## Background
Schools and coding clubs want one device that pupils from eight years up can program at a desk and then let drive across the floor. We make teaching equipment and sell it through school dealers. We need a programmable robot car with a plug-in controller card, 5,000 a year.

We assemble and test in house, with 3D printers, a small mill and a laser cutter. Regional suppliers do machining, sheet metal, castings, plastics, rubber, cut foam and populated circuit boards.

## Goals
- Drive at 0.35 m/s or more and turn on the spot, with 0.2 kg of bricks and modules built onto the front.
- Follow a dark line 20 mm wide, tell floor colours apart, and measure distances ahead from 0.1 to 2 m.
- Offer a turning control, a direction control, two push buttons, coloured lights, sound, and presence, temperature and humidity sensing.
- Run 1.5 hours at an average 3.5 W; charge from USB-C.
- Let pupils take the running gear off by hand for desk use.
- One switch stops the drive, also during charging.

## Constraints
- At most 150 mm long, 130 mm wide, 65 mm high and 350 g.
- The card also fits our other boxes: 52 mm wide, 1.6 mm thick, 40 edge contacts at 1.27 mm pitch.
- Building-brick pins fit the front and both sides: 8 mm pitch, 4.9 mm holes, 6.2 × 0.8 mm counterbores.
- Four ports take our add-on modules' four-pin plugs, 2.5 mm pitch.
- Withstand a child leaning on the top with 60 N, and a 10 N finger push on anything exposed.
- Indoors, 10 to 35 °C. The battery is reachable only with a tool, as EN 62115 asks.
- Works cost under €50, tooling included, for a shelf price near €130.

## Design

## What the classroom asks of the car

The car may weigh 0.35 kg and carries 0.2 kg on its nose. I design for 0.31 kg, so 0.51 kg rolls. At 3 % rolling resistance that takes 0.51 × 9.81 × 0.03 = 0.15 N. Reaching 0.35 m/s in half a second adds 0.51 × 0.7 = 0.36 N. The hard loads come from children: 60 N on the lid, and fingers on the sensors.

## Two driven wheels and a ball

| Choice | Kept | Weighed | Why it loses |
|---|---|---|---|
| Drive | two gearmotors, ball caster | four driven wheels | two more 29 g motors and 22 g of wheels, less the 26 g caster: 364 g, over 350 |
| Steering | wheel speeds | steered axle | cannot turn on the spot |
| Wheel | 46 mm | 65 mm | lifts the car 9.5 mm, to 67.7 mm high |
| Cover | the circuit board itself | moulded lid over a board | one more mould, and 132 × 84 × 2 mm of ABS, 23 g |
| Energy | one 18650 cell, 47 g | four NiMH AA cells, 108 g | 371 g |

The motors are plain 1:48 hobby gearmotors. At 167 rpm, 0.35 m/s needs a wheel of at least 40 mm; 46 mm gives π × 0.046 × 167 / 60 = 0.40 m/s and leaves 9 mm under the shell.

Each wheel needs 0.51 N × 23 mm / 2 = 0.006 N·m. The motor gives 0.017 N·m lasting and 0.067 N·m at stall. Grip is the closer limit. The car's centre of mass lies about 53 mm behind the caster, and a load at the front wall 15 mm ahead of it. That leaves (0.31 × 53 − 0.2 × 15) / 86 = 0.16 kg on the wheels, or 0.9 N of grip at a friction of 0.6.

## Motors between the brick holes

The shell is 17 × 11 brick pitches, 136 × 88 mm. The axle lies 35 mm from the rear face. A motor reaches 53 mm from its shaft, so the cans point forward.

The sleeves behind the side brick holes end 7.1 mm in from the outside. A gearbox against the wall would push its can into them. The gearboxes therefore stand about 4.5 mm inside the wall, and each hub reaches through with a stub. The cell lies between them.

Each gearbox sits on two floor rails, between two wall ribs and a cheek of one clamp that bridges the cell. The clamp also grips the gearbox's peg and lug. At stall the reaction is 0.067 N·m / 17 mm = 3.9 N at the peg.

The height follows: 2.75 mm of floor and rail, 22.5 mm of gearbox, 1.15 mm for the motor's strap and air and the 1.6 mm lid make 28 mm.

## Wheels and caster that pull off

The hub's socket drives on the shaft's flats, and four crush ribs hold it. The stub is 9 mm in a 9.8 mm hole, so it runs clear. When someone leans on the car, it comes to rest in the wall after 0.4 mm, and the shell takes most of the load off the gearbox.

The 12 mm ball caster is a bought press-in unit. It is taller than the ground clearance, so its cup rises 7 mm into a well in the floor. Its cage snaps into two floor holes.

## Seeing the line, the colour and the wall ahead

Five reflective sensors stand at 0, ±12 and ±26 mm. The widest pitch is 14 mm, so a 20 mm line anywhere between the outer two covers at least one. Their faces stay 0.5 mm inside the underside, which keeps them off a desk when the wheels are off. A black hood parts the colour sensor from its lamp and hides the red shell from both.

Two 12 mm ultrasonic transducers look through the front wall. Their board stands in a braced holder, since fingers will push them.

## One key that stops the drive

At 3.5 W the cell lasts 2.2 Ah × 3.7 V / 3.5 W = 2.3 h. The motors have their own 5.7 V converter, fed by the cell alone behind a switch that only the 5 V rail closes. The power key switches that rail, so it stops the motors on charge too. The motors' starting current also stays off the 5 V converter that supplies the card.

## Pieces, materials and what each process asks

At 5,000 a year moulds pay for the shaped pieces.

| Piece | Material | Process | What it asks of the shape |
|---|---|---|---|
| Shell | ABS | injection moulding, four slides | 0.6° draft, cored posts |
| Hub, 2 | ABS | injection moulding | draft both ways from the middle |
| Tyre, 2 | TPE | injection moulding, four slides | strips off a one-piece core |
| Caster cage | acetal | injection moulding | windows under the barbs |
| Motor clamp, sonar holder, colour hood | ABS | injection moulding | no slides |
| Collar, 4 | aluminium 6061-T6 | turned, anodised | one chucking |
| Cell pad, 2 | foam | die cut | flat outline |
| Lid, controller, drive and sonar boards | FR4 | etched, populated, soldered | 1.6 mm thick |

Bought: gearmotors, cell, caster, speaker, transducers, controls, sensors, LEDs, display, radio module, connectors, M3 screws with brass inserts, and 2.2 mm tapping screws.

## Six leads and the order of assembly

Six plugged leads run inside: cell, speaker, two motors, sonar, and lid to drive board. The cell's lead has two 2 A contacts for each pole.

1. Melt the inserts into the shell.
2. Lower the sonar board in its holder, push the transducers into their bores and screw down.
3. Fit the hood, then the drive board, which holds it.
4. Lower the gearmotors and slide them 4.6 mm outward, shafts through the walls.
5. Stick in the speaker, plug in the drive board's leads, lay in the cell and screw the clamp over it.
6. Stand the lid on its left edge, plug in its three leads, the cell's last, and close it with four screws in their collars.
7. Slide in the card; push on wheels and caster.

To change the cell, undo the lid and the clamp.

## Against the brief

| Target | Verdict |
|---|---|
| 0.35 m/s, loaded | met on paper: 0.40 m/s unloaded, and rolling takes under 3 % of stall torque |
| Turn on the spot | met: the wheels are driven separately |
| 0.2 kg on the front | met for balance with a centred load: even 30 mm ahead of the wall, 0.2 × 45 = 9 kg·mm forward against 0.31 × 53 = 16. On one front column, 24 mm off centre, 0.2 × 45 = 9.0 against 0.31 × 30 = 9.3 about the line from caster to tyre is too close: the front needs a wider support. Grip falls to 0.5 N, all that a half-second start takes, so the start must be gentler; grip on smooth floors to be tested |
| 20 mm line | met by spacing; reading to be tested |
| Colours; 0.1 to 2 m | to be tested |
| Controls, lights, sound, sensing | met: knob, stick, two keys, 24 ring LEDs, speaker, infrared and temperature-humidity sensors |
| 1.5 h at 3.5 W | 2.3 h from the cell's rating; converter losses to be tested |
| USB-C charging | met: rear socket and 0.8 A charger |
| Running gear off by hand | drawn for it, with press-on wheels and sloping barbs; a child's pull and the crush ribs' life to be tested |
| One switch stops the drive | met, also on charge |
| 150 × 130 × 65 mm | met: 136 × 116 × 58.2 mm |
| 350 g | met as estimated: 310 g |
| Card, brick pins, four ports | met as drawn: 52 × 1.6 mm card, 40 contacts at 1.27 mm; 4.9 mm holes at 8 mm with 6.2 × 0.8 mm sinks; four 4-pin ports at 2.5 mm |
| 60 N lean, 10 N push | to be tested; the caster is rated 78 N |
| 10 to 35 °C | charging allowed from 0 to 45 °C; the rest to be tested |
| Battery behind a tool | met: four socket screws; the rest of EN 62115 to be tested |
| €50 | not costed: quotes for parts and seven moulds, spread over the run, must show it before release; the board as lid, stock gearmotors, and one hub and one tyre for both sides serve it |

Still open:

- **Side loads.** One caster leaves a triangle to stand on. With 0.2 kg hung 20 mm outside a front side hole, 0.2 × 52 = 10.4 kg·mm tips against 0.31 × 30 = 9.3 about the tyre's outer edge, and the car tips onto a corner of its shell.
- **Leaning outside that triangle**, ahead of the caster or behind the axle, tips the car onto an edge of its shell. I have yet to ask the buyer whether these tips are allowed; if not, the car needs supports nearer its corners.
- **The card** is held by its contacts alone and stands 41 mm out of its socket, so a push on its front edge has a long lever: 10 N × 41 mm = 0.41 N·m. Pressed down, its USB socket meets the lid after 1.7 mm; a lift bears on the edge socket alone, whose strength must be worked out, or the card needs a latch.

Trade-offs I accept:

- **No encoders.** Without a line, the car drives only as straight as its motors match.
- **Open electronics.** The lid's parts are uncovered, which suits a dry classroom and nothing wetter.

One thing I don't accept:

- **Starting current.** Both motors starting together may draw 6 A, an estimate, for a moment, but the pack is rated 4.4 A and its contacts 4 A. Before release the motor driver's current limit must come down until the pack's current stays under 4 A, measured on a nearly empty cell with every load on while both wheels are braked from full speed to a stop; at that limit the loaded car must still start and turn on the spot. The model doesn't have this lower limit yet.

design.py (build123d, millimetres) builds the pieces and their assembly, and ends with product, the parts list, where each made piece names the folder of its shop programs. Its other words: bodies: what moves as one, the first standing still; joins: how the copies of a body hold; joints: a tree, each at 0 in the pose drawn; flexible: thin and springy; rolls: how it runs on the floor; cables: drawn only; order: each copy with the way it comes from, and how far; show: about six seconds of the product at work; along: threaded on before the wire is fixed; yearly: how many are made in a year; spec: the ratings, loads, sizes and flows of such a product; turn: leaves its place by turning; drives: what moves each axis; tools: tool points with their payload. Part 1 of 2:

FILE: design.py
"""Classroom coding box with a plug-in controller card, set up as a two-wheeled car.

The front, with the transducers, looks to -x; the car's left side is -y.
"""
from math import atan2, copysign, cos, degrees, radians, sin, sqrt, tan

from build123d import *


UP = (Align.CENTER, Align.CENTER, Align.MIN)
DOWN = (Align.CENTER, Align.CENTER, Align.MAX)
SIDES = (-1, 1)  # left, right
DRAFT = 0.6  # of moulded walls that state no other, the shell's outside too
SLOPE = tan(radians(DRAFT))
LAND = 2.8  # the part of a moulded seat that has no draft
PCB = 1.6

# ---- Brick holes, to the Technic standard
PITCH = 8
PIN_D = 4.9
PIN_SINK_D, PIN_SINK = 6.2, 0.8
PIN_GRIP = 7.1  # the pin's lip opens behind this length
LIP_ROOM_D, LIP_ROOM = 5.8, 8.8  # trough in the floor for the lip of a pin in the lowest row, and how far in it ends
WAIST_W, WAIST_R, WAIST_DEEP = 5, 3.5, 5  # core-outs between the holes

# ---- Shell; heights count from its underside
LENGTH, WIDTH, HEIGHT = 136, 88, 28
CORNER = 4
WALL = 2
FLOOR = 1.8
RIB = 1.2
SEAT = HEIGHT - PCB  # the lid's underside
PILLAR_W = 7.6
FRONT_PINS = [(s * 24, 3) for s in SIDES]  # y, holes in the column
SIDE_PINS = [(-52, 2), (-44, 1), (-12, 1), (-4, 2)]  # x, holes in the column
PORT_X, PORT_W, PORT_H, PORT_DEEP, PORT_PITCH = (-46, -34), 12, 5.4, 8, 2.5
PORT_MID = sum(PORT_X) / 2
PORT_TABS, PORT_TAB = [(s * 4.8, -2.6) for s in SIDES], (1, 2.8)  # soldered hold-downs behind the mouth
NOTCH_PLAY = 0.3  # sideways; the notches' floors bear on the sockets
USB_W, USB_H, USB_L = 8.94, 3.2, 7.3  # USB-C receptacle
LID_SCREWS = [(sx * 60, sy * 36) for sx in SIDES for sy in SIDES]
INSERT_D, INSERT_L = 4, 4
POST_D = 7.6
BOSS_D, BOSS_H, PILOT_D, PILOT_FLOOR = 4.8, 7.5, 1.75, 1.3  # for 2.2 tapping screws
SCREW_HOLE, LID_HOLE = 2.7, 3.6  # for the tapping screws; for M3
LEAD_IN = 0.3
EDGE_RIB_X = -22  # carries the lid's edge
USB_RIB_Y = 2.7  # two ribs hold the charging socket against the lid
MOTOR_RIBS_X = (22, 39)  # each gearbox stands on two rails, against two ribs

# ---- Wheels
AXLE_X, AXLE_H = 33, HEIGHT / 2
TYRE_D, TYRE_W, WHEEL_Y = 46, 12, 52
GROOVES, GROOVE_W, GROOVE_DEEP, CHEVRON = 30, 1.6, 0.9, 2.8
GROOVE_PHASE = 7
RIM_D, RIM_MOUTH_D, RIM_BORE_D = 35, 32, 30.6
BEAD_W, TREAD_T = 2.4, 2.7  # the tyre is hollow between its side walls
RIDGE_W, RIDGE_H = TYRE_W - 2 * BEAD_W, 0.6  # stands between the beads
TYRE_STRETCH = 0.8  # the bore is moulded this much under the rim
SPOKES, SPOKE_R, SPOKE_D, SPOKE_NECK = 6, 10, 8, 3.6
SPOKE_OUT, SPOKE_IN = 2, -4.2  # faces of the spokes, from the wheel's middle: a Technic pin's grip of 6.2
NAVE_D, NAVE_BORE = 12.6, 7.6
STUB_D, STUB_GRIP, STUB_FLOOR, SHAFT_PLAY = 9, 8, 1.6, 0.1
CRUSH_D, CRUSH_PITCH, CRUSH = 0.7, 2.4, 0.2  # ribs in the socket, and how much closer they stand than the flats
AXLE_HOLE = STUB_D + 0.8  # runs clear, and takes the stub when someone leans on the car
RIGHT_WHEEL_TURN = -10
CLEAR = TYRE_D / 2 - AXLE_H  # under the shell
LID_Z, TOP = CLEAR + SEAT, CLEAR + HEIGHT
AXLE_Z = CLEAR + AXLE_H

# ---- TT gearmotors and their clamp
TT_L, TT_W, TT_T = 70, 22.5, 18.8
TT_SHAFT, TT_FLAT, TT_OUT = 5.4, 3.7, 9
TT_HX, TT_HY, TT_HOLE, TT_LUG, TT_PEG_X, TT_PEG_D = 20.5, 17.5, 3, 14.3, 11, 4
TT_LUG_W, TT_LUG_T = 5.4, 3
TT_END = TT_LUG + TT_LUG_W / 2 - TT_L
TT_TAB_X, TT_TAB_Z = TT_END + 5, 8.2
MOTOR_Y = 18.5  # the gearbox's inner face
MOTOR_SLIDE = 4.6  # pushed outward by this, through the wall
SHAFT_END = MOTOR_Y + TT_T + TT_OUT
CLAMP_H, CLAMP_T, CLAMP_FRONT, CLAMP_PLAY = 24.1, 1.6, -1.5, 0.05  # the deck's top, its thickness and its front edge
CHEEK_T, CHEEK_FRONT, CHEEK_FOOT = 1.7, 7.5, 4  # the walls against the gearboxes: their root, front end and lower edge
FORK_X, FORK_W, FORK_FOOT = 46, 7.6, 10.5  # astride each gearbox's lug
CLAMP_SCREWS = [(x, s * y) for x, y in ((2.5, 13.2), (48.6, 21)) for s in SIDES]
SINK_D, SINK_WALL, SKIRT = 4.9, 1.15, 1.5  # the screws lie in deep sinks, whose skirts go over the bosses

# ---- Cell, speaker and caster
CELL_D, CELL_L, CELL_X, CELL_H = 18.6, 68, 18, 11.8
SADDLES_X, SADDLE_W, SADDLE_T, SADDLE_H = (-6, AXLE_X), 27.2, 1.1, CELL_H - 1.5
CELL_PLAY, STOP_W, STOP_H, STOP_WEB = 1, 10, 8, 3
PADS_X, PAD_L, PAD_W, PAD_T = (4, 30), 8, 12, 2
SPEAKER_D, SPEAKER_H, SPEAKER_RIM, SPEAKER_GASKET = 20, 4, 1.6, 0.5
SPEAKER_TRAY, SPEAKER_FLOOR, SPEAKER_CUP = 2, 14.6, 10
SPEAKER_Y, SPEAKER_Z, SPEAKER_GUIDE = -20.5, 14, 10.8  # the last: to the ribs beside it
GRILLE_D, GRILLE_PITCH = 2.2, 3.4
CASTER_X = -53.2
BALL_D, CUP_D, CUP_H, CUP_RIM_D, CUP_RIM_T, CUP_LIP, BALL_OUT = 12, 18, 9.5, 22, 2, 2.5, 6.5  # press-in ball castor
CAGE_WALL, CAGE_PLATE, CAGE_W, CAGE_H, CAGE_PLAY = 1.2, CLEAR - BALL_OUT, 24, 4.8, 0.1
PEG_Y, PEG_D, PEG_SLOT, PEG_ROOT = 2 * PITCH, PIN_D - 0.2, 2.2, 0.8
BARB, BARB_W, BARB_H, BARB_BACK = 0.4, 2.6, 1.5, 0.3
BARB_WINDOW, SHUT_OFF = (BARB_W + 1.2, PEG_D + 3.2), 3.5  # in the plate, under the barbs; its sides' lean in degrees
WELL_D, WELL_WALL, WELL_TOP_D = 21, 1.3, 16  # takes the castor's cup; the sonar holder's foot shuts it

# ---- Drive board with the floor sensors
DRIVE_X, DRIVE_L, DRIVE_W = -32, 22, 70
DRIVE_SCREWS, DRIVE_PINS = ([(DRIVE_X + sx * 7.5, sy * 32) for sy in SIDES] for sx in (1, -1))
DRIVE_POST_D, DRIVE_PIN_D, DRIVE_PIN_HOLE = 3.4, 1.9, 2.2
DRIVE_Z = CLEAR + BOSS_H
LINE_X, LINE_Y = -35.6, (-26, -12, 0, 12, 26)
LINE_L, LINE_W, LINE_H, LINE_PINS, LINE_HOLE = 10.2, 5.8, 7, (5.5, 2.54), 1  # TCRT5000
LINE_CLIPS, LINE_CLIP_HOLE, LINE_PEG = [(0, s * 1.9) for s in SIDES], 2.5, (4.65, -2.45)
COLOUR_X, LAMP_Y = -25.4, 2.3  # the colour sensor lies as far to the left as its lamp to the right
HOOD_L, HOOD_W, HOOD_WALL, HOOD_LUG = 6.4, 13.6, 1.1, (3, 1.6, 1.2)

# ---- Ultrasonic ranging
SONAR_Y, SONAR_H, SONAR_D, SONAR_PLAY = 13.5, 17, 12, 0.3
SONAR_L, SONAR_PINS = 9.5, 5
SONAR_X = -LENGTH / 2 + 0.3 + SONAR_L  # the board's front
SONAR_RINGS, SONAR_BAR = (1.55, 2.85, 4.2), 0.65
HOLDER_T, HOLDER_W, HOLDER_FRONT, HOLDER_BACK, HOLDER_POST = 2, 57, 1.5, 10.4, 12
HOLDER_SEAT, HOLDER_SLOT, GUSSET_H = 1.6, PCB + 0.3, 9
SONAR_W, SONAR_HALF_H = 44, SONAR_H - BOSS_H - HOLDER_SEAT
HOLDER_SCREWS = [(-51, s * 25) for s in SIDES]
HOLDER_GUIDE, HOLDER_ROOF_D = 6, WELL_TOP_D + 1.6

# ---- Lid board and what stands on it
LID_PLAY = 0.25
COLLAR_D, COLLAR_H, COLLAR_BORE, COLLAR_EDGE = 8, 2, 3.2, 0.6
HEAD_D, HEAD_H, LID_SCREW_L = 6, 1.7, 8  # DIN 7991 M3
KEYS = [(35.3, 32.4), (42.2, 19.7)]
KEY = dict(w=12, body=3.8, cap=7.2, top=4.6, legs=5)
KEY_TRAVEL = 0.3
POWER_AT = (60, -12.9)
POWER_KEY = dict(w=6, body=3.5, cap=3.5, top=4.3, legs=4.5)
COVER_T = 0.3
KNOB_AT = (15.4, 0)
LID_RESTS, REST_D = [(KNOB_AT[0], s * 11) for s in SIDES], 2.4  # posts on the motor clamp carry the lid beside the knob
POT_L, POT_W, POT_H, POT_BUSH, POT_PIN_Y, POT_PITCH = 10.6, 11.6, 6.3, 11.4, -7, 2.5
POT_HOLE, POT_LUG_HOLE, PIR_HOLE = 1.1, 2, 0.8
KNOB_D, KNOB_TOP, KNOB_KNURL, KNOB_SWING = 6.3, 21.2, 7.8, 150
RING_R, RING_LEDS = 19.2, 24
DIAL_R, DIAL_STEPS, TICK_W, TICK_DEEP = 15.3, 40, 0.25, 0.03  # the knob's scale, in the board's legend
TICKS = [(180 + KNOB_SWING * (2 * k / DIAL_STEPS - 1), 1 if k % 5 else 1.8) for k in range(DIAL_STEPS + 1)]  # angle, length
STICK_AT = (38.7, -28.3)
STICK_W, STICK_H, STICK_TOP, STICK_PIVOT, STICK_LEGS, STICK_TILT = 10, 2.3, 9.2, 1.6, 3.2, 6
PIR_AT, DOME_D, DOME_H, DOME_FLANGE = (3.5, -30.1), 10.2, 10.1, 12.2
PIR_PINS = [(2.54 * cos(radians(a)), 2.54 * sin(radians(a))) for a in (0, 90, 180)]  # TO-5
HUMIDITY_AT = (16, 33)
GAUGE = [(58.4, 3.2 + 1.4 * k) for k in range(4)]
EDGE_X, EDGE_L, EDGE_W, EDGE_H = -14, 11.6, 56.8, 7.5  # micro:bit edge connector
FINGERS, FINGER_PITCH = 40, 1.27
EDGE_TABS, TAB_L, TAB_W = [(1.5 - EDGE_L / 2, s * (EDGE_W / 2 - 4)) for s in SIDES], 2, 3  # soldered, against a lift on the card

# ---- Controller card; places count from its middle
CARD_X, CARD_L, CARD_W, CARD_CORNER, CARD_RISE = -36.5, 48, 52, 3, 4.9
CARD_Z = TOP + CARD_RISE
CARD_HOLES, CARD_HOLE_D = [(-20, s * 12) for s in SIDES], 3
CARD_EYE, CARD_EYE_D = (12.5, 0), 2.6
OLED_X, OLED_L, OLED_W, OLED_H = -3.2, 23.7, 35, 2.7
WINDOW_X, WINDOW_L, WINDOW_W = -2, 15, 30
BEZEL_T, BEZEL_GAP, BEZEL_TAB = 0.2, 0.3, (0.6, 14)  # sheet; its gap to the card; the bay over the ribbon's fold
BEZEL_FEET, BEZEL_FOOT = [(sx * (OLED_L - BEZEL_T) / 2, sy * 12.6) for sx in SIDES for sy in SIDES], 1.5
GLASS_L, GLASS_W, GLASS_T = 23, 34.5, 1.45  # 1.3 inch SH1106 panel
RIBBON_WAYS, RIBBON_PITCH, RIBBON_T, RIBBON_NECK, RIBBON_X, RIBBON_LAND = 30, 0.7, 0.1, 12, 6, 3  # soldered under the panel
CARD_LEDS = [(-16.5, 4.8 * k) for k in (-1, 0, 1)]
MIC_AT, LIGHT_AT = (-0.5, -22.8), (-0.5, 22.8)
SIDE_KEY_Y, SIDE_KEY_W, SIDE_KEY_DEEP = 19.6, 4.6, 1.6
CARD_USB_OUT = 1.5
# TYPE-C-31-M-12 receptacle, from its mouth: its stakes stand beside the shell, clear of a USB-C plug
USB_STAKES, STAKE_W = [(x, s * 4.32, length) for x, length in ((2.6, 1.2), (6.78, 1.7)) for s in SIDES], 0.6
USB_PEGS, USB_PEG_HOLE = [(6.25, s * 2.89) for s in SIDES], 0.65
USB_MOUTH = -CARD_L / 2 - CARD_USB_OUT
MODULE_L, MODULE_W, ANTENNA_L = 25.5, 18, 6.2  # ESP32-WROOM-32E
MODULE_AT = (-2.5, (CARD_W - MODULE_L) / 2)  # its antenna lies at the card's edge

# ---- JST PH connectors: ways and place
PH_PITCH, PH_W, PH_H, PH_FLOOR, PH_MATED = 2, 5, 6.6, 1.8, 8.6
DRIVE_PH_X = -24.3
DRIVE_PH = {"link": (6, -19), "left": (2, -5.4), "right": (2, 5.4), "sonar": (4, 17.5)}
SONAR_PH = (0, 3.5)
LID_PH = {"link": (6, -44.5, -22, 90), "cell": (5, 56.5, -13.8, 0), "speaker": (2, 56.5, -26.4, 0)}  # all in the left half; the last: its turn
WIRE_D = 1.1


# ---------------------------------------------------------------- shapes that several pieces use

def rib(length, width, height):
    """A drafted wall on z = 0; length and width hold at its top."""
    grow = 2 * height * SLOPE
    with BuildPart() as part:
        with BuildSketch():
            Rectangle(length + grow, width + grow)
        extrude(amount=height, taper=DRAFT)
    return part.part


def gusset(length, width, height):
    """A drafted wall that falls from its height at x = 0 toward +x."""
    with BuildPart() as part:
        with BuildSketch(Plane.XZ):
            Polygon((0, 0), (length, 0), (length - 0.1, 1), (1, height), (0, height), align=None)
        extrude(amount=width, both=True)
        add(rib(3 * length, width, height), mode=Mode.INTERSECT)
    return part.part


def post(d, height):
    """A drafted round post on z = 0; d holds at its top."""
    return Solid.make_cone(d / 2 + height * SLOPE, d / 2, height)


def pin(d, length):
    """The hole for a peg or an insert, on z = 0: a straight land, and draft above it."""
    with BuildPart() as part:
        with BuildSketch(Plane.XZ):
            Polygon((0, 0), (d / 2, 0), (d / 2, LAND), (d / 2 - (length - LAND) * SLOPE, length), (0, length), align=None)
        revolve(axis=Axis.Z)
    return part.part


# ---------------------------------------------------------------- shell

def wall_plane(name):
    """On a wall's outside at the shell's underside: x runs along the product's x or y, against it on the rear and left walls, z into the shell."""
    origin, along, inward = {"front": ((-LENGTH / 2, 0, 0), (0, 1, 0), (1, 0, 0)), "rear": ((LENGTH / 2, 0, 0), (0, -1, 0), (-1, 0, 0)),
                             "left": ((0, -WIDTH / 2, 0), (-1, 0, 0), (0, 1, 0)), "right": ((0, WIDTH / 2, 0), (1, 0, 0), (0, -1, 0))}[name]
    return Plane(origin, along, inward)


def shell_body(inset=0, floor=0):
    """The tub's outside, or with inset and floor the room in it."""
    with BuildPart() as body:
        with BuildSketch(Plane.XY.offset(HEIGHT)):
            RectangleRounded(LENGTH - 2 * inset, WIDTH - 2 * inset, CORNER - inset)
        extrude(amount=floor - HEIGHT, taper=DRAFT)
        if floor:
            fillet(body.edges().group_by(Axis.Z)[0], 0.6)
    return body.part


def pillar(holes):
    """The sleeve behind a column of brick holes; it stands on the floor, and its depth runs along y."""
    with BuildPart() as part:
        add(rib(PILLAR_W, PIN_GRIP - 1.2, PITCH * (holes - 0.5) + PILLAR_W / 2 - 1))
        fillet(part.edges().group_by(Axis.Z)[-1].filter_by(Axis.Y), 3.2)
    return Pos(0, 0, 1) * part.part


def brick_holes(name):
    """The middles of a wall's brick holes, on its plane."""
    plane = wall_plane(name)
    columns = {"front": FRONT_PINS, "rear": []}.get(name, SIDE_PINS)
    return [((plane.x_dir.X + plane.x_dir.Y) * u, PITCH * (k + 0.5)) for u, count in columns for k in range(count)]


def wall_openings(name):
    """All that is cut into one wall from outside."""
    plane, holes = wall_plane(name), brick_holes(name)
    way = plane.x_dir.X + plane.x_dir.Y
    with BuildPart() as cuts:
        with BuildSketch(plane):
            if name == "front":
                with Locations([(s * SONAR_Y, SONAR_H) for s in SIDES]):
                    Circle(SONAR_D / 2 + SONAR_PLAY)
            elif name == "rear":  # charging socket and speaker grille
                with Locations((0, HEIGHT)):
                    Rectangle(USB_W + 2 * NOTCH_PLAY, PCB + USB_H, align=(Align.CENTER, Align.MAX))
                with Locations((way * SPEAKER_Y, SPEAKER_Z)):
                    Circle(GRILLE_D / 2)
                    for ring in (1, 2):
                        with PolarLocations(ring * GRILLE_PITCH, 6 * ring):
                            Circle(GRILLE_D / 2)
            else:
                with Locations((way * PORT_MID, HEIGHT)):
                    Rectangle(2 * (PORT_W + NOTCH_PLAY), PCB + PORT_H, align=(Align.CENTER, Align.MAX))
                with Locations((way * AXLE_X, AXLE_H)):
                    Circle(AXLE_HOLE / 2)
        extrude(amount=WALL + 0.6)
        if name in ("left", "right"):  # lead-in for the wheel's stub
            with Locations(plane * Pos(way * AXLE_X, AXLE_H)):
                Cone(AXLE_HOLE / 2 + 2 * LEAD_IN, AXLE_HOLE / 2, 2 * LEAD_IN, align=UP)
        for u, z in holes:
            with Locations(plane * Pos(u, z)):
                Cylinder(PIN_D / 2, PIN_GRIP + 0.6, align=UP)
                Cylinder(PIN_SINK_D / 2, PIN_SINK + (HEIGHT - z) * SLOPE, align=UP)
        if holes:
            with BuildSketch(plane):
                with Locations([(u, z - PITCH / 2) for u, z in holes]):
                    Rectangle(WAIST_W, PITCH / 2)
                with Locations(holes + [(u, -z) for u, z in holes if z < PITCH]):
                    Circle(WAIST_R, mode=Mode.SUBTRACT)
            extrude(amount=WAIST_DEEP)
    return cuts.part


def floor_openings():
    """All that is cut into the shell from below"""
    r, top = WELL_D / 2, WELL_TOP_D / 2
    with BuildPart() as cuts:
        with BuildSketch():
            with Locations([(LINE_X, y) for y in LINE_Y]):
                RectangleRounded(LINE_L + 1.2, LINE_W + 1.2, 0.5)
            with Locations((COLOUR_X, 0)):
                RectangleRounded(HOOD_L + 0.6, HOOD_W + 0.6, 1.3)
        extrude(amount=FLOOR, taper=3)
        with BuildSketch(Plane.XZ.shift_origin((CASTER_X, 0, 0))):
            Polygon((0, 0), (r + LEAD_IN, 0), (r, LEAD_IN), (r - 0.06, CAGE_H + 0.3), (top + 0.1, BOSS_H - 0.5), (top, BOSS_H), (0, BOSS_H), align=None)
        revolve(axis=Axis((CASTER_X, 0, 0), (0, 0, 1)))
        with Locations([(CASTER_X, s * PEG_Y) for s in SIDES]):
            add(pin(PIN_D, PIN_GRIP))
            Cone(PIN_D / 2 + 0.4, PIN_D / 2, 0.4, align=UP)
        with Locations(LID_SCREWS):
            add(post(PIN_D - 0.4, SEAT - INSERT_L - 3.5))  # cores the corner posts out
    return cuts.part


def saddle():
    """Carries the cell, and backs the clamp's cheeks against the push that puts a wheel on"""
    with BuildPart() as part:
        add(rib(SADDLE_T, SADDLE_W, SADDLE_H - 1))
        with Locations((0, 0, CELL_H - 1)):
            Cylinder(CELL_D / 2, 2 * SADDLE_T, rotation=(0, 90, 0), mode=Mode.SUBTRACT)
    return part.part


def caster_well():
    """Its outside, with the sleeves for the two pegs"""
    r = WELL_D / 2 + WELL_WALL
    with BuildPart() as well:
        with BuildSketch(Plane.XZ):
            Polygon((0, 0), (r, 0), (r - 0.06, CAGE_H - 0.1), (WELL_TOP_D / 2 + 1.6, BOSS_H - 1), (0, BOSS_H - 1), align=None)
        revolve(axis=Axis.Z)
        with Locations([(0, s * PEG_Y) for s in SIDES]):
            add(post(PILLAR_W, PIN_GRIP - 1))
        add(rib(PILLAR_W - 3, 2 * PEG_Y, CAGE_H - 1))
    return well.part


def make_shell():
    inner_x, inner_y = LENGTH / 2 - WALL, WIDTH / 2 - WALL
    mid = (PIN_GRIP + 1.2) / 2
    bosses = CLAMP_SCREWS + DRIVE_SCREWS + HOLDER_SCREWS
    with BuildPart() as shell:
        add(shell_body())
        add(shell_body(WALL, FLOOR), mode=Mode.SUBTRACT)
        # Sleeves behind the brick holes
        for y, holes in FRONT_PINS:
            add(Pos(mid - LENGTH / 2, y) * Rot(0, 0, 90) * pillar(holes))
        for s in SIDES:
            for x, holes in SIDE_PINS:
                add(Pos(x, s * (WIDTH / 2 - mid)) * pillar(holes))
            for (a, _), (b, _) in (SIDE_PINS[:2], SIDE_PINS[2:]):
                add(Pos((a + b) / 2, s * (WIDTH / 2 - mid), 1) * rib(5, PIN_GRIP - 1.6, 5.5))
        with Locations((0, 0, 1)):
            # Corner posts, tied into the corners and, at the front, to the next sleeve
            for x, y in LID_SCREWS:
                add(Pos(x, y) * post(POST_D, SEAT - 1))
                add(Pos(x, y) * Rot(0, 0, degrees(atan2(copysign(1, y), copysign(1, x)))) * Pos(6, 0) * rib(5, RIB - 0.2, 1.5 * PITCH))
                if x < 0:
                    add(Pos(x + POST_D / 2, y + copysign(2, y)) * rib(3, 2, 1.5 * PITCH))
            # Ribs under the lid's edge, two of which guide the speaker, and under the charging socket
            with Locations([(EDGE_RIB_X, s * (inner_y - 0.75)) for s in SIDES]):
                add(rib(RIB - 0.2, 2.5, SEAT - 1))
            guides = [SPEAKER_Y + s * SPEAKER_GUIDE for s in SIDES]
            with Locations([(0.75 - inner_x, 0)] + [(inner_x - 0.75, y) for y in (*guides, -guides[1])]):
                add(rib(2.5, RIB - 0.2, SEAT - 1))
            reach = USB_L - WALL + 0.3
            with Locations([(inner_x + 0.5 - reach / 2, s * USB_RIB_Y) for s in SIDES]):
                add(rib(reach, RIB - 0.2, SEAT - USB_H - 1))
            # Rails under the gearboxes and ribs beside them
            rail = AXLE_H - TT_W / 2
            reach = inner_y + 0.5 - (MOTOR_Y + TT_T + CLAMP_PLAY + (SEAT - rail) * SLOPE)
            for s in SIDES:
                with Locations([(x, s * (inner_y + 0.5 - reach / 2)) for x in MOTOR_RIBS_X]):
                    add(rib(RIB - 0.2, reach, SEAT - 1))
                with Locations([(x, s * (MOTOR_Y + TT_T / 2 - 1)) for x in MOTOR_RIBS_X]):
                    add(rib(RIB, TT_T + MOTOR_SLIDE, rail - 1))
            # Screw bosses, the drive board's pilots, the sonar holder's guides, cell stops and speaker rests
            with Locations(bosses):
                add(post(BOSS_D, BOSS_H - 1))
            with Locations(DRIVE_PINS):
                add(post(DRIVE_POST_D, BOSS_H - 1))
                with Locations((0, 0, BOSS_H - 1)):
                    Cylinder(DRIVE_PIN_D / 2, PCB, align=UP)
                    with Locations((0, 0, PCB)):
                        Cone(DRIVE_PIN_D / 2, DRIVE_PIN_D / 2 - LEAD_IN, 1, align=UP)
            with Locations([(x, copysign(HOLDER_W / 2 + 0.2 + RIB / 2, y)) for x, y in HOLDER_SCREWS]):
                add(rib(HOLDER_GUIDE, RIB, BOSS_H + HOLDER_T - 1))
            for s in SIDES:
                with Locations((CELL_X + s * (CELL_L + RIB + CELL_PLAY) / 2, 0)):
                    add(rib(RIB, STOP_W, STOP_H))
                    with Locations([(s * STOP_WEB / 2, k * (STOP_W - RIB) / 2) for k in (-1, 0, 1)]):
                        add(rib(STOP_WEB, RIB - 0.2, STOP_H - 0.5))
            rest = SPEAKER_Z - sqrt((SPEAKER_D / 2 + 0.1) ** 2 - 5.4 ** 2)
            with Locations([(inner_x - 0.75, SPEAKER_Y + s * 6) for s in SIDES]):
                add(rib(2.5, RIB, rest - 1))
            with Locations((CASTER_X, 0)):
                add(caster_well())
            with Locations([(x, 0) for x in SADDLES_X]):
                add(saddle())
        with Locations([(x, y, SEAT) for x, y in LID_SCREWS]):
            add(Rot(180, 0, 0) * pin(INSERT_D, INSERT_L + 1.5), mode=Mode.SUBTRACT)
            Cone(INSERT_D / 2, INSERT_D / 2 + LEAD_IN, LEAD_IN, align=DOWN, mode=Mode.SUBTRACT)
        with Locations([(x, y, BOSS_H) for x, y in bosses]):
            Cylinder(PILOT_D / 2, BOSS_H - PILOT_FLOOR, align=DOWN, mode=Mode.SUBTRACT)
            Cone(PILOT_D / 2, PILOT_D / 2 + LEAD_IN, 0.4, align=DOWN, mode=Mode.SUBTRACT)
        for name in ("front", "rear", "left", "right"):
            add(wall_openings(name), mode=Mode.SUBTRACT)
            for u, z in brick_holes(name):
                if z < PITCH:
                    with Locations(wall_plane(name) * Pos(u, z, LIP_ROOM)):
                        Cylinder(LIP_ROOM_D / 2, LIP_ROOM - PIN_GRIP - 0.25, align=DOWN, mode=Mode.SUBTRACT)
        add(floor_openings(), mode=Mode.SUBTRACT)
    return shell.part


# ---------------------------------------------------------------- wheels and caster

def make_hub():
    """The wheel's middle lies on z = 0 and its outer face looks to +z."""
    half, rim, lean = TYRE_W / 2, RIM_D / 2, 0.1
    shaft_end = SHAFT_END - WHEEL_Y
    with BuildPart() as hub:
        with BuildSketch(Plane.XZ):
            Polygon((RIM_MOUTH_D / 2, half), (RIM_BORE_D / 2 + 0.05, SPOKE_OUT), (RIM_BORE_D / 2, 0), (RIM_BORE_D / 2 + 0.1, SPOKE_IN), (RIM_MOUTH_D / 2 - 0.3, -half),
                    (rim, -half), (rim + lean, -RIDGE_W / 2), (rim + RIDGE_H - 0.05, -RIDGE_W / 2 + RIDGE_H), (rim + RIDGE_H, 0), (rim + RIDGE_H - 0.05, RIDGE_W / 2 - RIDGE_H),
                    (rim + lean, RIDGE_W / 2), (rim, half), align=None)
        revolve(axis=Axis.Z)
        with BuildSketch(Plane.XZ):
            Polygon((0, SPOKE_OUT), (0, shaft_end - STUB_GRIP), (STUB_D / 2 - 0.5, shaft_end - STUB_GRIP), (STUB_D / 2 - lean, shaft_end - STUB_GRIP + 0.4), (STUB_D / 2, shaft_end),
                    (NAVE_D / 2 - lean, shaft_end), (NAVE_D / 2, 0), (NAVE_D / 2 - 0.04, SPOKE_OUT), align=None)
        revolve(axis=Axis.Z)
        for amount in (SPOKE_OUT, SPOKE_IN):
            with BuildSketch():
                with PolarLocations(SPOKE_R, SPOKES):
                    Circle(SPOKE_D / 2)
            extrude(amount=amount, taper=1)
            with BuildSketch():
                with PolarLocations(SPOKE_R + SPOKE_D / 2 + 0.5, SPOKES):
                    Rectangle(3.4, SPOKE_NECK)
            extrude(amount=amount, taper=1)
        with Locations((0, 0, SPOKE_OUT)):
            with PolarLocations(SPOKE_R, SPOKES):
                Cylinder(PIN_D / 2, SPOKE_OUT - SPOKE_IN, align=DOWN, mode=Mode.SUBTRACT)
                Cone(PIN_D / 2, PIN_D / 2 + 0.2, 0.2, align=DOWN, mode=Mode.SUBTRACT)
                with Locations((0, 0, SPOKE_IN - SPOKE_OUT)):
                    add(post(PIN_D, -SPOKE_IN), mode=Mode.SUBTRACT)
            Cone(NAVE_BORE / 2 - lean, NAVE_BORE / 2, SPOKE_OUT - shaft_end - STUB_FLOOR, align=DOWN, mode=Mode.SUBTRACT)
        # Socket for the TT motor's two-flat shaft, with crush ribs and a lead-in
        for amount, taper in ((LAND, 0), (LAND - STUB_GRIP, -DRAFT)):
            with BuildSketch(Plane.XY.offset(shaft_end - LAND)):
                Circle((TT_SHAFT + SHAFT_PLAY) / 2)
                Rectangle(TT_FLAT + SHAFT_PLAY, 2 * TT_SHAFT, mode=Mode.INTERSECT)
            extrude(amount=amount, taper=taper, mode=Mode.SUBTRACT)
        with Locations((0, 0, shaft_end - LAND)):
            with GridLocations(TT_FLAT - CRUSH + CRUSH_D, CRUSH_PITCH, 2, 2):
                Cylinder(CRUSH_D / 2, LAND, align=UP)
                Cone(0.1, CRUSH_D / 2, 1.5, align=DOWN)
        with Locations((0, 0, shaft_end - STUB_GRIP)):
            Cone(TT_SHAFT / 2 + 0.3, TT_FLAT / 2 - 0.2, 1.3, align=UP, mode=Mode.SUBTRACT)
    return hub.part


def make_tyre():
    half, bore, hollow = TYRE_W / 2, (RIM_D - TYRE_STRETCH) / 2, TYRE_D / 2 - TREAD_T
    run = CHEVRON * (half + 0.5) / half
    tip, tail = CHEVRON / 2, CHEVRON / 2 - run
    with BuildPart() as tyre:
        with BuildSketch(Plane.XZ):
            Polygon((hollow, 0), (hollow, RIDGE_W / 2 - 1), (hollow - 1, RIDGE_W / 2), (bore, RIDGE_W / 2), (bore + 0.03, half - 0.6), (RIM_D / 2, half), (TYRE_D / 2, half), (TYRE_D / 2, 0), align=None)
            mirror(about=Plane.XZ)
        revolve(axis=Axis.Z)
        with BuildPart(mode=Mode.PRIVATE) as groove:
            with BuildSketch(Plane.YZ.offset(TYRE_D / 2 - GROOVE_DEEP)):
                w = GROOVE_W / 2
                Polygon((tail - w, -half - 0.5), (tail + w, -half - 0.5), (tip + w, 0), (tail + w, half + 0.5), (tail - w, half + 0.5), (tip - w, 0), align=None)
            extrude(amount=GROOVE_DEEP + 0.5, taper=-12)
        with PolarLocations(0, GROOVES, start_angle=GROOVE_PHASE):
            add(groove.part, mode=Mode.SUBTRACT)
    return tyre.part


def barb_windows():
    """The room under the two barbs of a peg, down through the plate."""
    with BuildPart() as room:
        with BuildSketch(Plane.XY.offset(-CAGE_PLATE)):
            Rectangle(*BARB_WINDOW)
        extrude(amount=CAGE_PLATE + PIN_GRIP + BARB_BACK + 0.1, taper=SHUT_OFF)
        with BuildSketch(Plane.XZ):
            r = PEG_D / 2
            Polygon((0, -CAGE_PLATE), (r - 0.12, -CAGE_PLATE), (r - 0.02, PIN_GRIP), (r + BARB, PIN_GRIP + BARB_BACK), (r + BARB, PIN_GRIP + BARB_H), (0, PIN_GRIP + BARB_H), align=None)
        revolve(axis=Axis.Z, mode=Mode.SUBTRACT)
    return room.part


def split_peg():
    """Snaps through a brick hole; the barbs' backs slope, so that a hand pulls the caster off again."""
    r, top = PEG_D / 2, PIN_GRIP + BARB_H
    with BuildPart() as peg:
        with BuildSketch(Plane.XZ):
            Polygon((0, PIN_GRIP), (r, PIN_GRIP), (r + BARB, PIN_GRIP + BARB_BACK), (r + BARB, PIN_GRIP + BARB_BACK + 0.2), (r - 0.2, top), (0, top), align=None)
        revolve(axis=Axis.Z)
        Box(BARB_W, 2 * PEG_D, top, align=UP, mode=Mode.INTERSECT)
        Cylinder(r, PIN_GRIP + 1, align=UP)
        with Locations((0, 0, top)):
            add(Rot(180, 0, 0) * rib(2 * PEG_D, PEG_SLOT, top - PEG_ROOT), mode=Mode.SUBTRACT)
    return peg.part


def make_caster_cage():
    """Its plate's top lies on z = 0. The castor is pressed in from below, between six crush ribs, until its rim bears on the plate"""
    r = CUP_D / 2 + CAGE_PLAY
    with BuildPart() as cage:
        with BuildSketch():
            SlotOverall(2 * PEG_Y + 12, CAGE_W, rotation=90)
        extrude(amount=-CAGE_PLATE)
        add(post(2 * (r + CAGE_WALL - 0.1), CAGE_H))
        with Locations((0, 0, -CAGE_PLATE)):
            add(post(2 * r - 0.1, CAGE_PLATE + CAGE_H), mode=Mode.SUBTRACT)
            Cone(r + LEAD_IN + 0.1, r - 0.1, LEAD_IN + 0.2, align=UP, mode=Mode.SUBTRACT)
        with Locations((0, 0, CAGE_H - LAND)):
            with PolarLocations((CUP_D - CRUSH + CRUSH_D) / 2, 6, start_angle=30):
                Cylinder(CRUSH_D / 2, LAND, align=UP)
                Cone(0.1, CRUSH_D / 2, 1.5, align=DOWN)
        with Locations([(0, s * PEG_Y) for s in SIDES]):
            add(split_peg())
            add(barb_windows(), mode=Mode.SUBTRACT)
    return cage.part


def make_caster_housing():
    """The seat on top of its rim lies on z = 0."""
    middle = BALL_D / 2 - BALL_OUT
    mouth = sqrt(BALL_D ** 2 / 4 - (middle + CUP_LIP) ** 2)
    with BuildPart() as housing:
        Cylinder(CUP_D / 2, CUP_H, align=UP)
        fillet(housing.edges().group_by(Axis.Z)[-1], 2.2)
        Cylinder(CUP_RIM_D / 2, CUP_RIM_T, align=DOWN)
        Cone(mouth + 0.9, CUP_D / 2 + 0.5, CUP_LIP, align=DOWN)  # the cover that keeps the ball in
        with Locations((0, 0, middle)):
            Sphere(BALL_D / 2 + 0.1, mode=Mode.SUBTRACT)
    return housing.part


def make_ball():
    with BuildPart() as ball:
        Sphere(BALL_D / 2)
    return ball.part


# ---------------------------------------------------------------- small made pieces

def sink_bore():
    """The room for a clamp screw and its driver, down from the deck's top."""
    depth = CLAMP_H - BOSS_H - CLAMP_T
    with BuildPart() as bore:
        add(Rot(180, 0, 0) * post(SINK_D, depth))
        Cone(SINK_D / 2, SINK_D / 2 + 2 * LEAD_IN, 2 * LEAD_IN, align=DOWN)
        Cylinder(SCREW_HOLE / 2, depth + CLAMP_T, align=DOWN)
    return bore.part


def make_motor_clamp():
    """A bridge over the cell, with its deck's top on z = 0. Each gearbox lies between a cheek and the shell's ribs,
    held down on its rails by a slot over its peg and a fork over its lug"""
    face, lug_y, axle = MOTOR_Y - CLAMP_PLAY, MOTOR_Y + TT_T / 2, AXLE_H - CLAMP_H
    (front_x, front_y), (rear_x, rear_y) = CLAMP_SCREWS[1::2]
    back, foot, tip = FORK_X + CHEEK_T / 2, CHEEK_FOOT - CLAMP_H, FORK_FOOT - CLAMP_H
    with BuildPart() as clamp:
        with BuildSketch():
            Polygon((CLAMP_FRONT, 0), (rear_x + 2, 0), (rear_x + 2, rear_y), (FORK_X, rear_y), (FORK_X, face), (CLAMP_FRONT, face), align=None)
            mirror(about=Plane.XZ)
        extrude(amount=-CLAMP_T, taper=DRAFT)
        # Cheek, and the web from it to the saddle under the axle
        with BuildSketch():
            Polygon((CHEEK_FRONT, face - CHEEK_T), (back, face - CHEEK_T), (back, face), (CHEEK_FRONT, face), align=None)
            with Locations((AXLE_X, SADDLE_W / 2)):
                Rectangle(CHEEK_T, face - SADDLE_W / 2, align=(Align.CENTER, Align.MIN))
        extrude(amount=foot, taper=DRAFT)
        chamfer([edge for edge in clamp.edges().group_by(Axis.Z)[0].filter_by(Axis.X) if not SADDLE_W / 2 + 1 < edge.center().Y < face - 1], 2 * LEAD_IN)
        with BuildSketch(Plane.XZ.offset(-face)):
            r = TT_PEG_D / 2 + CLAMP_PLAY
            with Locations((AXLE_X - TT_PEG_X, axle)):
                Circle(r)
                Polygon((-r, 0), (-r - 0.1, -r), (-r - 1.2, foot - axle), (r + 1.2, foot - axle), (r + 0.1, -r), (r, 0), align=None)
        extrude(amount=CHEEK_T + 0.5, mode=Mode.SUBTRACT)
        # Fork, and the web from the cheek to the front sink
        with BuildSketch():
            with Locations((FORK_X, face - 1)):
                Rectangle(CHEEK_T, lug_y + FORK_W / 2 - face + 1, align=(Align.CENTER, Align.MIN))
            Polygon((front_x + 1, front_y - 0.2), (CHEEK_FRONT + 2.4, face - 1.2), (CHEEK_FRONT + 0.9, face - 0.1), (front_x, front_y + 1.2), align=None)
        extrude(amount=tip, taper=DRAFT)
        with BuildSketch(Plane.YZ.offset(FORK_X)):
            w, top = TT_LUG_T / 2 + 0.2, axle + TT_LUG_W / 2 + CLAMP_PLAY
            with Locations((lug_y, 0)):
                Polygon((-w, top), (-w - 0.1, tip + 1.5), (-w - 0.7, tip), (w + 0.7, tip), (w + 0.1, tip + 1.5), (w, top), align=None)
        extrude(amount=CHEEK_T, both=True, mode=Mode.SUBTRACT)
        mirror(about=Plane.XZ)
        with Locations(CLAMP_SCREWS):
            add(Rot(180, 0, 0) * post(SINK_D + 2 * SINK_WALL, CLAMP_H - BOSS_H + SKIRT))
            add(sink_bore(), mode=Mode.SUBTRACT)
            with Locations((0, 0, BOSS_H - CLAMP_H)):
                Cone(BOSS_D / 2 + 0.1 + LEAD_IN, BOSS_D / 2 + 0.1, SKIRT, align=DOWN, mode=Mode.SUBTRACT)
        with Locations(LID_RESTS):
            add(post(REST_D, SEAT - CLAMP_H))
    return clamp.part


def make_colour_hood():
    """Keeps the lamp's light off the red shell, and out of the sensor unless it comes from the floor.
    Its lugs lie on z = 0, on the shell's floor, and the drive board holds it down"""
    height = BOSS_H - FLOOR
    grow, room = 2 * height * SLOPE, (HOOD_W - 3 * HOOD_WALL) / 2
    with BuildPart() as hood:
        for amount, taper in ((height, DRAFT), (-FLOOR, 6)):
            with BuildSketch():
                RectangleRounded(HOOD_L + grow, HOOD_W + grow, 1.2)
            extrude(amount=amount, taper=taper)
        add(rib(HOOD_LUG[0], HOOD_W + 2 * HOOD_LUG[1], HOOD_LUG[2]))
        with BuildSketch(Plane.XY.offset(height)):
            with GridLocations(0, room + HOOD_WALL, 1, 2):
                RectangleRounded(HOOD_L - 2 * HOOD_WALL, room, 0.4)
        extrude(amount=-height, taper=DRAFT, mode=Mode.SUBTRACT)
        with BuildSketch():
            RectangleRounded(HOOD_L - 2 * HOOD_WALL - grow, HOOD_W - 2 * HOOD_WALL - grow, 0.4 - grow / 2)
        extrude(amount=-FLOOR, mode=Mode.SUBTRACT)
    return hood.part


def make_sonar_holder():
    """A foot with two slotted posts, braced against a push on the transducers; x = 0 is the sonar board's front"""
    with BuildPart() as holder:
        with BuildSketch():
            with Locations(((HOLDER_BACK - HOLDER_FRONT) / 2, 0)):
                RectangleRounded(HOLDER_BACK + HOLDER_FRONT, HOLDER_W, 2)
            with Locations((CASTER_X - SONAR_X, 0)):
                Circle(HOLDER_ROOF_D / 2)
        extrude(amount=HOLDER_T)
        for s in SIDES:
            with Locations((PCB / 2, s * (SONAR_W / 2 + 0.1), HOLDER_T)):
                add(rib(PCB + 2 * HOLDER_FRONT - 0.4, 3, HOLDER_POST))
            with Locations((PCB + 1, s * (SONAR_W / 2 - 0.6), HOLDER_T)):
                add(gusset(HOLDER_BACK - PCB - 1.3, RIB, GUSSET_H))
        with BuildSketch(Plane.XY.offset(HOLDER_SEAT)):
            with Locations((PCB / 2, 0)):
                Rectangle(HOLDER_SLOT, SONAR_W + 0.4)
        extrude(amount=HOLDER_POST + HOLDER_T, taper=-DRAFT, mode=Mode.SUBTRACT)
        with BuildSketch(Plane.XY.offset(HOLDER_POST + HOLDER_T - 1.2)):  # lead-in
            with Locations((PCB / 2, 0)):
                Rectangle(HOLDER_SLOT, SONAR_W + 0.4)
        extrude(amount=1.2, taper=-22, mode=Mode.SUBTRACT)
        with Locations([(CASTER_X - SONAR_X, s * PEG_Y) for s in SIDES]):
            Cylinder(PILLAR_W / 2, HOLDER_T, align=UP, mode=Mode.SUBTRACT)  # room for the caster's barbs
        with Locations([(x - SONAR_X, y) for x, y in HOLDER_SCREWS]):
            Cylinder(SCREW_HOLE / 2, HOLDER_T, align=UP, mode=Mode.SUBTRACT)
    return holder.part


def make_collar():
    with BuildPart() as collar:
        Cylinder(COLLAR_D / 2, COLLAR_H, align=UP)
        fillet(collar.edges().group_by(Axis.Z)[-1], COLLAR_EDGE)
        with Locations((0, 0, COLLAR_H)):
            CounterSinkHole(COLLAR_BORE / 2, HEAD_D / 2 + 0.2, counter_sink_angle=90)
    return collar.part


def make_cell_pad():
    """Self-adhesive foam, squeezed by a third between clamp and cell"""
    with BuildPart() as pad:
        with BuildSketch():
            RectangleRounded(PAD_L, PAD_W, 1)
        extrude(amount=PAD_T)
    return pad.part


# ---------------------------------------------------------------- circuit boards, bare

def lid_outline():
    inset = WALL + LID_PLAY
    with BuildSketch() as outline:
        RectangleRounded(LENGTH - 2 * inset, WIDTH - 2 * inset, CORNER - inset + 0.25)
        with Locations((PORT_MID, 0)):
            Rectangle(2 * PORT_W, WIDTH)
        Rectangle(LENGTH / 2, USB_W, align=(Align.MIN, Align.CENTER))
        roots = [v for v in outline.vertices() if abs(abs(v.X - PORT_MID) - PORT_W) < 0.01 and abs(v.Y) < WIDTH / 2 - 1 or abs(abs(v.Y) - USB_W / 2) < 0.01 and v.X < LENGTH / 2 - 1]
        fillet(roots, 0.5)
    return outline.sketch


def make_lid_board():
    with BuildPart() as board:
        extrude(lid_outline(), amount=PCB)
        with Locations(LID_SCREWS):
            Hole(LID_HOLE / 2)
        with Locations(KNOB_AT):
            with Locations([(k * POT_PITCH, POT_PIN_Y) for k in (-1, 0, 1)]):
                Hole(POT_HOLE / 2)
            with Locations([(s * (POT_L - COVER_T) / 2, 0) for s in SIDES]):
                Hole(POT_LUG_HOLE / 2)
        with Locations(PIR_AT):
            with Locations(PIR_PINS):
                Hole(PIR_HOLE / 2)
        with BuildSketch(Plane.XY.offset(PCB)):
            for angle, length in TICKS:
                with Locations(Pos(KNOB_AT) * Rot(0, 0, angle) * Pos(DIAL_R, 0)):
                    Rectangle(length, TICK_W, align=(Align.MAX, Align.CENTER))
        extrude(amount=-TICK_DEEP, mode=Mode.SUBTRACT)
    return board.part


def card_outline():
    with BuildSketch() as outline:
        Rectangle(CARD_L, CARD_W)
        fillet(outline.vertices().group_by(Axis.X)[0], CARD_CORNER)
        chamfer(outline.vertices().group_by(Axis.X)[-1], 0.5)
        with Locations([(-CARD_L / 2, s * SIDE_KEY_Y) for s in SIDES]):
            RectangleRounded(2 * SIDE_KEY_DEEP + 1, SIDE_KEY_W + 0.4, 0.5, mode=Mode.SUBTRACT)
    return outline.sketch


def make_controller_board():
    with BuildPart() as board:
        extrude(card_outline(), amount=PCB)
        with Locations(CARD_HOLES):
            Hole(CARD_HOLE_D / 2)
        with Locations(CARD_EYE):
            Hole(CARD_EYE_D / 2)
        with BuildSketch():
            with Locations((USB_MOUTH, 0)):
                for x, y, length in USB_STAKES:
                    with Locations((x, y)):
                        SlotOverall(length, STAKE_W)
                with Locations(USB_PEGS):
                    Circle(USB_PEG_HOLE / 2)
        extrude(amount=PCB, mode=Mode.SUBTRACT)
    return board.part


def drive_outline():
    with BuildSketch() as outline:
        RectangleRounded(DRIVE_L, DRIVE_W, 2)
    return outline.sketch


def make_drive_board():
    with BuildPart() as board:
        extrude(drive_outline(), amount=PCB)
        with Locations([(x - DRIVE_X, y) for x, y in DRIVE_SCREWS]):
            Hole(SCREW_HOLE / 2)
        with Locations([(x - DRIVE_X, y) for x, y in DRIVE_PINS]):
            Hole(DRIVE_PIN_HOLE / 2)
        with Locations([(LINE_X - DRIVE_X, y) for y in LINE_Y]):
            with GridLocations(*LINE_PINS, 2, 2):
                Hole(LINE_HOLE / 2)
            with Locations(LINE_PEG):
                Hole(LINE_HOLE / 2)
            with Locations(LINE_CLIPS):
                Hole(LINE_CLIP_HOLE / 2)
    return board.part


def sonar_outline():
    with BuildSketch() as outline:
        RectangleRounded(SONAR_W, 2 * SONAR_HALF_H, 1)
    return outline.sketch


def make_sonar_board():
    with BuildPart() as board:
        extrude(sonar_outline(), amount=PCB)
        with Locations([(s * SONAR_Y, t * SONAR_PINS / 2) for s in SIDES for t in SIDES]):
            Hole(0.5)
    return board.part


# ---------------------------------------------------------------- bought: gearmotor

def make_gearbox():
    with BuildPart() as box:
        with Locations((-7.5, 0)):
            Box(37.6, TT_W, TT_T, align=UP)
        fillet(box.edges().filter_by(Axis.Z).group_by(Axis.X)[-1], 5)
        fillet(box.edges().filter_by(Axis.Z).group_by(Axis.X)[0], 1.5)
        chamfer(box.faces().sort_by(Axis.Z)[-1].edges() + box.faces().sort_by(Axis.Z)[0].edges(), 0.5)
        with BuildSketch(Plane.XY.offset(TT_T / 2 + 2)):
            with Locations((-7.5, 0)):
                Rectangle(50, 50)
                RectangleRounded(37, TT_W - 0.6, 4.7, mode=Mode.SUBTRACT)
        extrude(amount=0.3, mode=Mode.SUBTRACT)  # seam of the two halves
        with Locations((TT_LUG - 3, 0, TT_T / 2)):
            Box(6, TT_LUG_W, TT_LUG_T)
        with Locations((TT_LUG, 0, TT_T / 2)):
            Cylinder(TT_LUG_W / 2, TT_LUG_T)
            Cylinder(TT_HOLE / 2, 4, mode=Mode.SUBTRACT)
        with Locations((0, 0, TT_T)):
            Cylinder(4.5, 0.8)
        with Locations((-TT_PEG_X, 0)):
            Cylinder(TT_PEG_D / 2, 2, align=DOWN)
        with Locations([(-16, s * (TT_W / 2 - 0.1), TT_T / 2) for s in SIDES]):
            Box(2, 1.8, 3)  # hooks for the strap
        with Locations([(-TT_HX, s * TT_HY / 2) for s in SIDES]):
            Cylinder(TT_HOLE / 2 + 0.05, 3 * TT_T, mode=Mode.SUBTRACT)
        Cylinder(TT_SHAFT / 2 + 0.1, 3 * TT_T, mode=Mode.SUBTRACT)
    return box.part


def make_motor_can():
    with BuildPart() as motor:
        with BuildSketch(Plane.YZ.offset(-26.3)):
            Circle(10.1)
            Rectangle(21, 15.1, mode=Mode.INTERSECT)
        extrude(amount=TT_END + 29.3)
        with BuildSketch(Plane.YZ.offset(TT_END + 3)):
            Circle(5)  # rear bearing
        extrude(amount=-1)
        with Locations([(TT_TAB_X, 0, s * TT_TAB_Z) for s in SIDES]):
            Box(0.4, 2.2, 2)  # solder tabs
    return motor.part


def make_motor_strap():
    with BuildPart() as strap:
        with Locations(((TT_END - 14) / 2, 0, TT_T / 2)):
            Box(-14 - TT_END, TT_W + 1.2, 5.4)
        with Locations((TT_END + 31, 0, TT_T / 2)):
            Box(60, TT_W + 0.2, 6, mode=Mode.SUBTRACT)
        with Locations((-16, 0, TT_T / 2)):
            Box(2.4, TT_W + 4, 3.4, mode=Mode.SUBTRACT)
    return strap.part


def make_motor_shaft():
    with BuildPart() as shaft:
        with BuildSketch():
            Circle(TT_SHAFT / 2)
            Rectangle(TT_FLAT, TT_SHAFT, mode=Mode.INTERSECT)
        extrude(amount=TT_T + TT_OUT)
        with Locations((0, 0, TT_T / 2)):
            Cylinder(TT_SHAFT / 2, TT_T - 1)
        with Locations((0, 0, TT_T + TT_OUT)):
            Cylinder(0.9, 14, mode=Mode.SUBTRACT)
    return shaft.part


# ---------------------------------------------------------------- bought: fasteners

def make_lid_screw():
    with BuildPart() as screw:
        with BuildSketch(Plane.XZ):
            Polygon((0, 0), (0, -LID_SCREW_L), (1.2, -LID_SCREW_L), (1.5, 0.3 - LID_SCREW_L), (1.5, -HEAD_H), (HEAD_D / 2, -0.2), (HEAD_D / 2, 0), align=None)
        revolve(axis=Axis.Z)
        with BuildSketch():
            RegularPolygon(1, 6, major_radius=False)
        extrude(amount=-1.2, mode=Mode.SUBTRACT)
        with BuildSketch():
            RegularPolygon(1.2, 6, major_radius=False)
        extrude(amount=-0.3, taper=45, mode=Mode.SUBTRACT)
    return screw.part

def make_tapping_screw():
    d, length, head_d, head_h, point = 2.2, 6.5, 4.2, 1.8, 1.76
    with BuildPart() as screw:
        Cylinder(head_d / 2, head_h, align=UP)
        fillet(screw.edges().group_by(Axis.Z)[-1], head_h / 2)
        with BuildSketch(Plane.XZ):
            Polygon((0, 0), (0, -length), (0.2, -length), (d / 2, point - length), (d / 2, 0), align=None)
        revolve(axis=Axis.Z)
        with Locations((0, 0, head_h)):
            with PolarLocations(0, 2, angular_range=180):
                Box(d, 0.2 * d, head_h * 0.6, align=DOWN, mode=Mode.SUBTRACT)
    return screw.part


def make_insert():
    with BuildPart() as insert:
        Cylinder(INSERT_D / 2, INSERT_L, align=DOWN)
        Hole(1.5)
    return insert.part


# ---------------------------------------------------------------- bought: controls on the lid

def key_pegs(w):
    return GridLocations(0.75 * w, 0.75 * w, 2, 2)


def key_body(w, body, cap, top, legs):
    with BuildPart() as part:
        with BuildSketch():
            RectangleRounded(w, w, w / 14)
        extrude(amount=body - COVER_T)
        with key_pegs(w):
            Cylinder(w / 14, body + 0.2, align=UP)
        with GridLocations(w + 0.4, legs, 2, 2):
            Box(1, w / 12, 0.25, align=UP)  # terminals
        with Locations((0, 0, body - 1.5)):
            Cylinder(cap / 2 + 0.1, 2, align=UP, mode=Mode.SUBTRACT)
    return part.part


def key_cover(w, body, cap, top, legs):
    with BuildPart() as part:
        with BuildSketch(Plane.XY.offset(body)):
            RectangleRounded(w, w, w / 14)
            Circle(cap / 2 + 0.1, mode=Mode.SUBTRACT)
            with key_pegs(w):
                Circle(w / 14, mode=Mode.SUBTRACT)
        extrude(amount=-COVER_T)
    return part.part


def key_cap(w, body, cap, top, legs):
    with BuildPart() as part:
        with Locations((0, 0, top)):
            Cylinder(cap / 2, top - body + 1.5 - KEY_TRAVEL, align=DOWN)
        chamfer(part.edges().group_by(Axis.Z)[-1], 0.15)
    return part.part


def make_key_body():
    return key_body(**KEY)


def make_key_cover():
    return key_cover(**KEY)


def make_key_cap():
    return key_cap(**KEY)


def make_power_key_body():
    return key_body(**POWER_KEY)


def make_power_key_cover():
    return key_cover(**POWER_KEY)


def make_power_key_cap():
    return key_cap(**POWER_KEY)


def make_pot_body():
    with BuildPart() as body:
        with BuildSketch():
            RectangleRounded(POT_L, POT_W, 1.6)
            with Locations([(s * POT_L / 2, 0) for s in SIDES]):
                Rectangle(2 * COVER_T, 8, mode=Mode.SUBTRACT)
        extrude(amount=POT_H - COVER_T)
        with GridLocations(7.8, 8.2, 2, 2):
            Cylinder(0.65, POT_H + 0.2, align=UP)
        with Locations((0, 0, 2)):
            Cylinder(2.55, POT_H, align=UP, mode=Mode.SUBTRACT)
    return body.part


def make_pot_frame():
    with BuildPart() as frame:
        with BuildSketch(Plane.XY.offset(POT_H)):
            RectangleRounded(POT_L, POT_W, 1.6)
            with GridLocations(7.8, 8.2, 2, 2):
                Circle(0.65, mode=Mode.SUBTRACT)
        extrude(amount=-COVER_T)
        with Locations([(s * (POT_L - COVER_T) / 2, 0, POT_H - COVER_T) for s in SIDES]):
            Box(COVER_T, 8, POT_H - COVER_T, align=DOWN)
            Box(COVER_T, 1.6, POT_H + PCB + 0.6, align=DOWN)  # holding lugs
        with Locations((0, 0, POT_H)):
            Cylinder(KNOB_D / 2, POT_BUSH - POT_H, align=UP)
        Cylinder(2.55, POT_BUSH, align=UP, mode=Mode.SUBTRACT)
    return frame.part


def make_pot_pins():
    with BuildPart() as pins:
        for k in (-1, 0, 1):
            with BuildSketch(Plane.YZ.offset(k * POT_PITCH)):
                y = POT_PIN_Y
                Polygon((-POT_W / 2, 3.4), (y + 0.3, 3.4), (y - 0.15, 2.95), (y - 0.15, 0), (y + 0.15, 0), (y + 0.15, 2.8), (y + 0.45, 3.1), (-POT_W / 2, 3.1), align=None)
            extrude(amount=0.75, both=True)
            with Locations((k * POT_PITCH, POT_PIN_Y)):
                Box(0.8, 0.3, PCB + 0.9, align=DOWN)
    return pins.part


def make_knob():
    with BuildPart() as knob:
        with Locations((0, 0, 2)):
            Cylinder(2.5, POT_BUSH, align=UP)
        with Locations((0, 0, KNOB_TOP)):
            Cylinder(KNOB_D / 2, KNOB_TOP - POT_BUSH - 0.1, align=DOWN)
        chamfer(knob.edges().group_by(Axis.Z)[-1], 0.2)
        with BuildSketch(Plane.XY.offset(KNOB_TOP)):
            with PolarLocations(KNOB_D / 2 + 0.1, 18):
                Rectangle(0.45, 0.45, rotation=45)
        extrude(amount=-KNOB_KNURL, mode=Mode.SUBTRACT)
    return knob.part


def stick_claws():
    return [(s * STICK_W / 2, 2.4 * k) for s in SIDES for k in (-1.5, -0.5, 0.5, 1.5)]


def make_stick_base():
    with BuildPart() as base:
        Box(STICK_W - 2 * COVER_T, STICK_W, STICK_H - COVER_T, align=UP)
        with Locations(stick_claws()):
            Box(2 * COVER_T, 1, STICK_H - 0.6, align=UP)
        with Locations((0, 0, 0.3)):
            Cylinder(2.3, STICK_H, align=UP, mode=Mode.SUBTRACT)
    return base.part


def make_stick_cover():
    with BuildPart() as cover:
        Box(STICK_W, STICK_W, STICK_H, align=UP)
        Box(STICK_W - 2 * COVER_T, STICK_W, STICK_H - COVER_T, align=UP, mode=Mode.SUBTRACT)
        with Locations(stick_claws()):
            Box(1.4, 1, STICK_H, align=UP, mode=Mode.SUBTRACT)
        Cylinder(2.3, STICK_H, align=UP, mode=Mode.SUBTRACT)
    return cover.part


def make_stick_legs():
    with BuildPart() as legs:
        for k in (-1, 0, 1):
            with BuildSketch(Plane.YZ.offset(k * STICK_LEGS)):
                y = STICK_W / 2
                Polygon((y, 1.2), (y, 1), (y + 0.4, 1), (y + 0.4, 0), (y + 1.3, 0), (y + 1.3, 0.2), (y + 0.6, 0.2), (y + 0.6, 1.2), align=None)
                mirror(about=Plane.YZ)
            extrude(amount=0.55, both=True)
    return legs.part


def make_stick_seat():
    """The stem's ball seat, which a push takes down with it."""
    with BuildPart() as seat:
        with BuildSketch(Plane.XZ):
            Polygon((0, 0.5), (2.25, 0.5), (2.25, STICK_H + 0.2), (2.7, STICK_H + 0.2), (2.6, STICK_H + 0.7), (1.25, STICK_H + 0.7), (0.7, STICK_PIVOT), (0, STICK_PIVOT), align=None)
        revolve(axis=Axis.Z)
        with Locations((0, 0, STICK_PIVOT)):
            Sphere(0.93, mode=Mode.SUBTRACT)
    return seat.part


def make_stick_stem():
    foot = STICK_H + 1
    with BuildPart() as stem:
        with BuildSketch(Plane.XZ):
            Polygon((0, STICK_PIVOT), (0.5, STICK_PIVOT), (0.9, foot), (2.2, foot), (1.85, foot + 1.5), (1.6, foot + 1.6), (1.6, foot + 3), (0, foot + 3), align=None)
        revolve(axis=Axis.Z)
        with Locations((0, 0, STICK_PIVOT)):
            Sphere(0.9)
        with BuildSketch(Plane.XY.offset(STICK_TOP)):
            Rectangle(2.7, 2.7)
            Circle(1.6, mode=Mode.INTERSECT)
        extrude(amount=foot + 3 - STICK_TOP)
    return stem.part


def make_pir_sensor():
    with BuildPart() as sensor:
        Cylinder(4.1, 4.3, align=UP)
        Cylinder(4.6, 0.4, align=UP)
        with Locations(PIR_PINS):
            Cylinder(0.23, PCB + 0.4, align=DOWN)
    return sensor.part


def make_pir_dome():
    r = DOME_D / 2
    with BuildPart() as dome:
        Cylinder(r, DOME_H, align=UP)
        fillet(dome.edges().group_by(Axis.Z)[-1], r - 0.2)
        Cone(DOME_FLANGE / 2, DOME_FLANGE / 2 - 0.4, 0.7, align=UP)
        Cylinder(4.65, 0.5, align=UP, mode=Mode.SUBTRACT)
        Cylinder(4.1, DOME_H - r, align=UP, mode=Mode.SUBTRACT)
        with Locations((0, 0, DOME_H - r)):
            Sphere(4.1, arc_size1=0, align=UP, mode=Mode.SUBTRACT)
    return dome.part


def make_humidity_sensor():
    with BuildPart() as sensor:
        Cylinder(2.3, 0.5, align=UP)
        with Locations((-2.6, 0)):
            Box(1, 0.9, 0.5, align=UP)
        with Locations((0, 0, 0.3)):
            Cylinder(1.6, 0.2, align=UP, mode=Mode.SUBTRACT)
    return sensor.part


def make_humidity_filter():
    with BuildPart() as membrane:
        with Locations((0, 0, 0.3)):
            Cylinder(1.6, 0.15, align=UP)
    return membrane.part


def make_rgb_led():
    with BuildPart() as led:
        Box(2.2, 2, 0.3, align=UP)
        with BuildSketch(Plane.XY.offset(0.3)):
            Rectangle(1.9, 2)
        extrude(amount=0.55, taper=8)
    return led.part


def make_gauge_led():
    with BuildPart() as led:
        Box(2.1, 0.9, 0.4, align=UP)
    return led.part
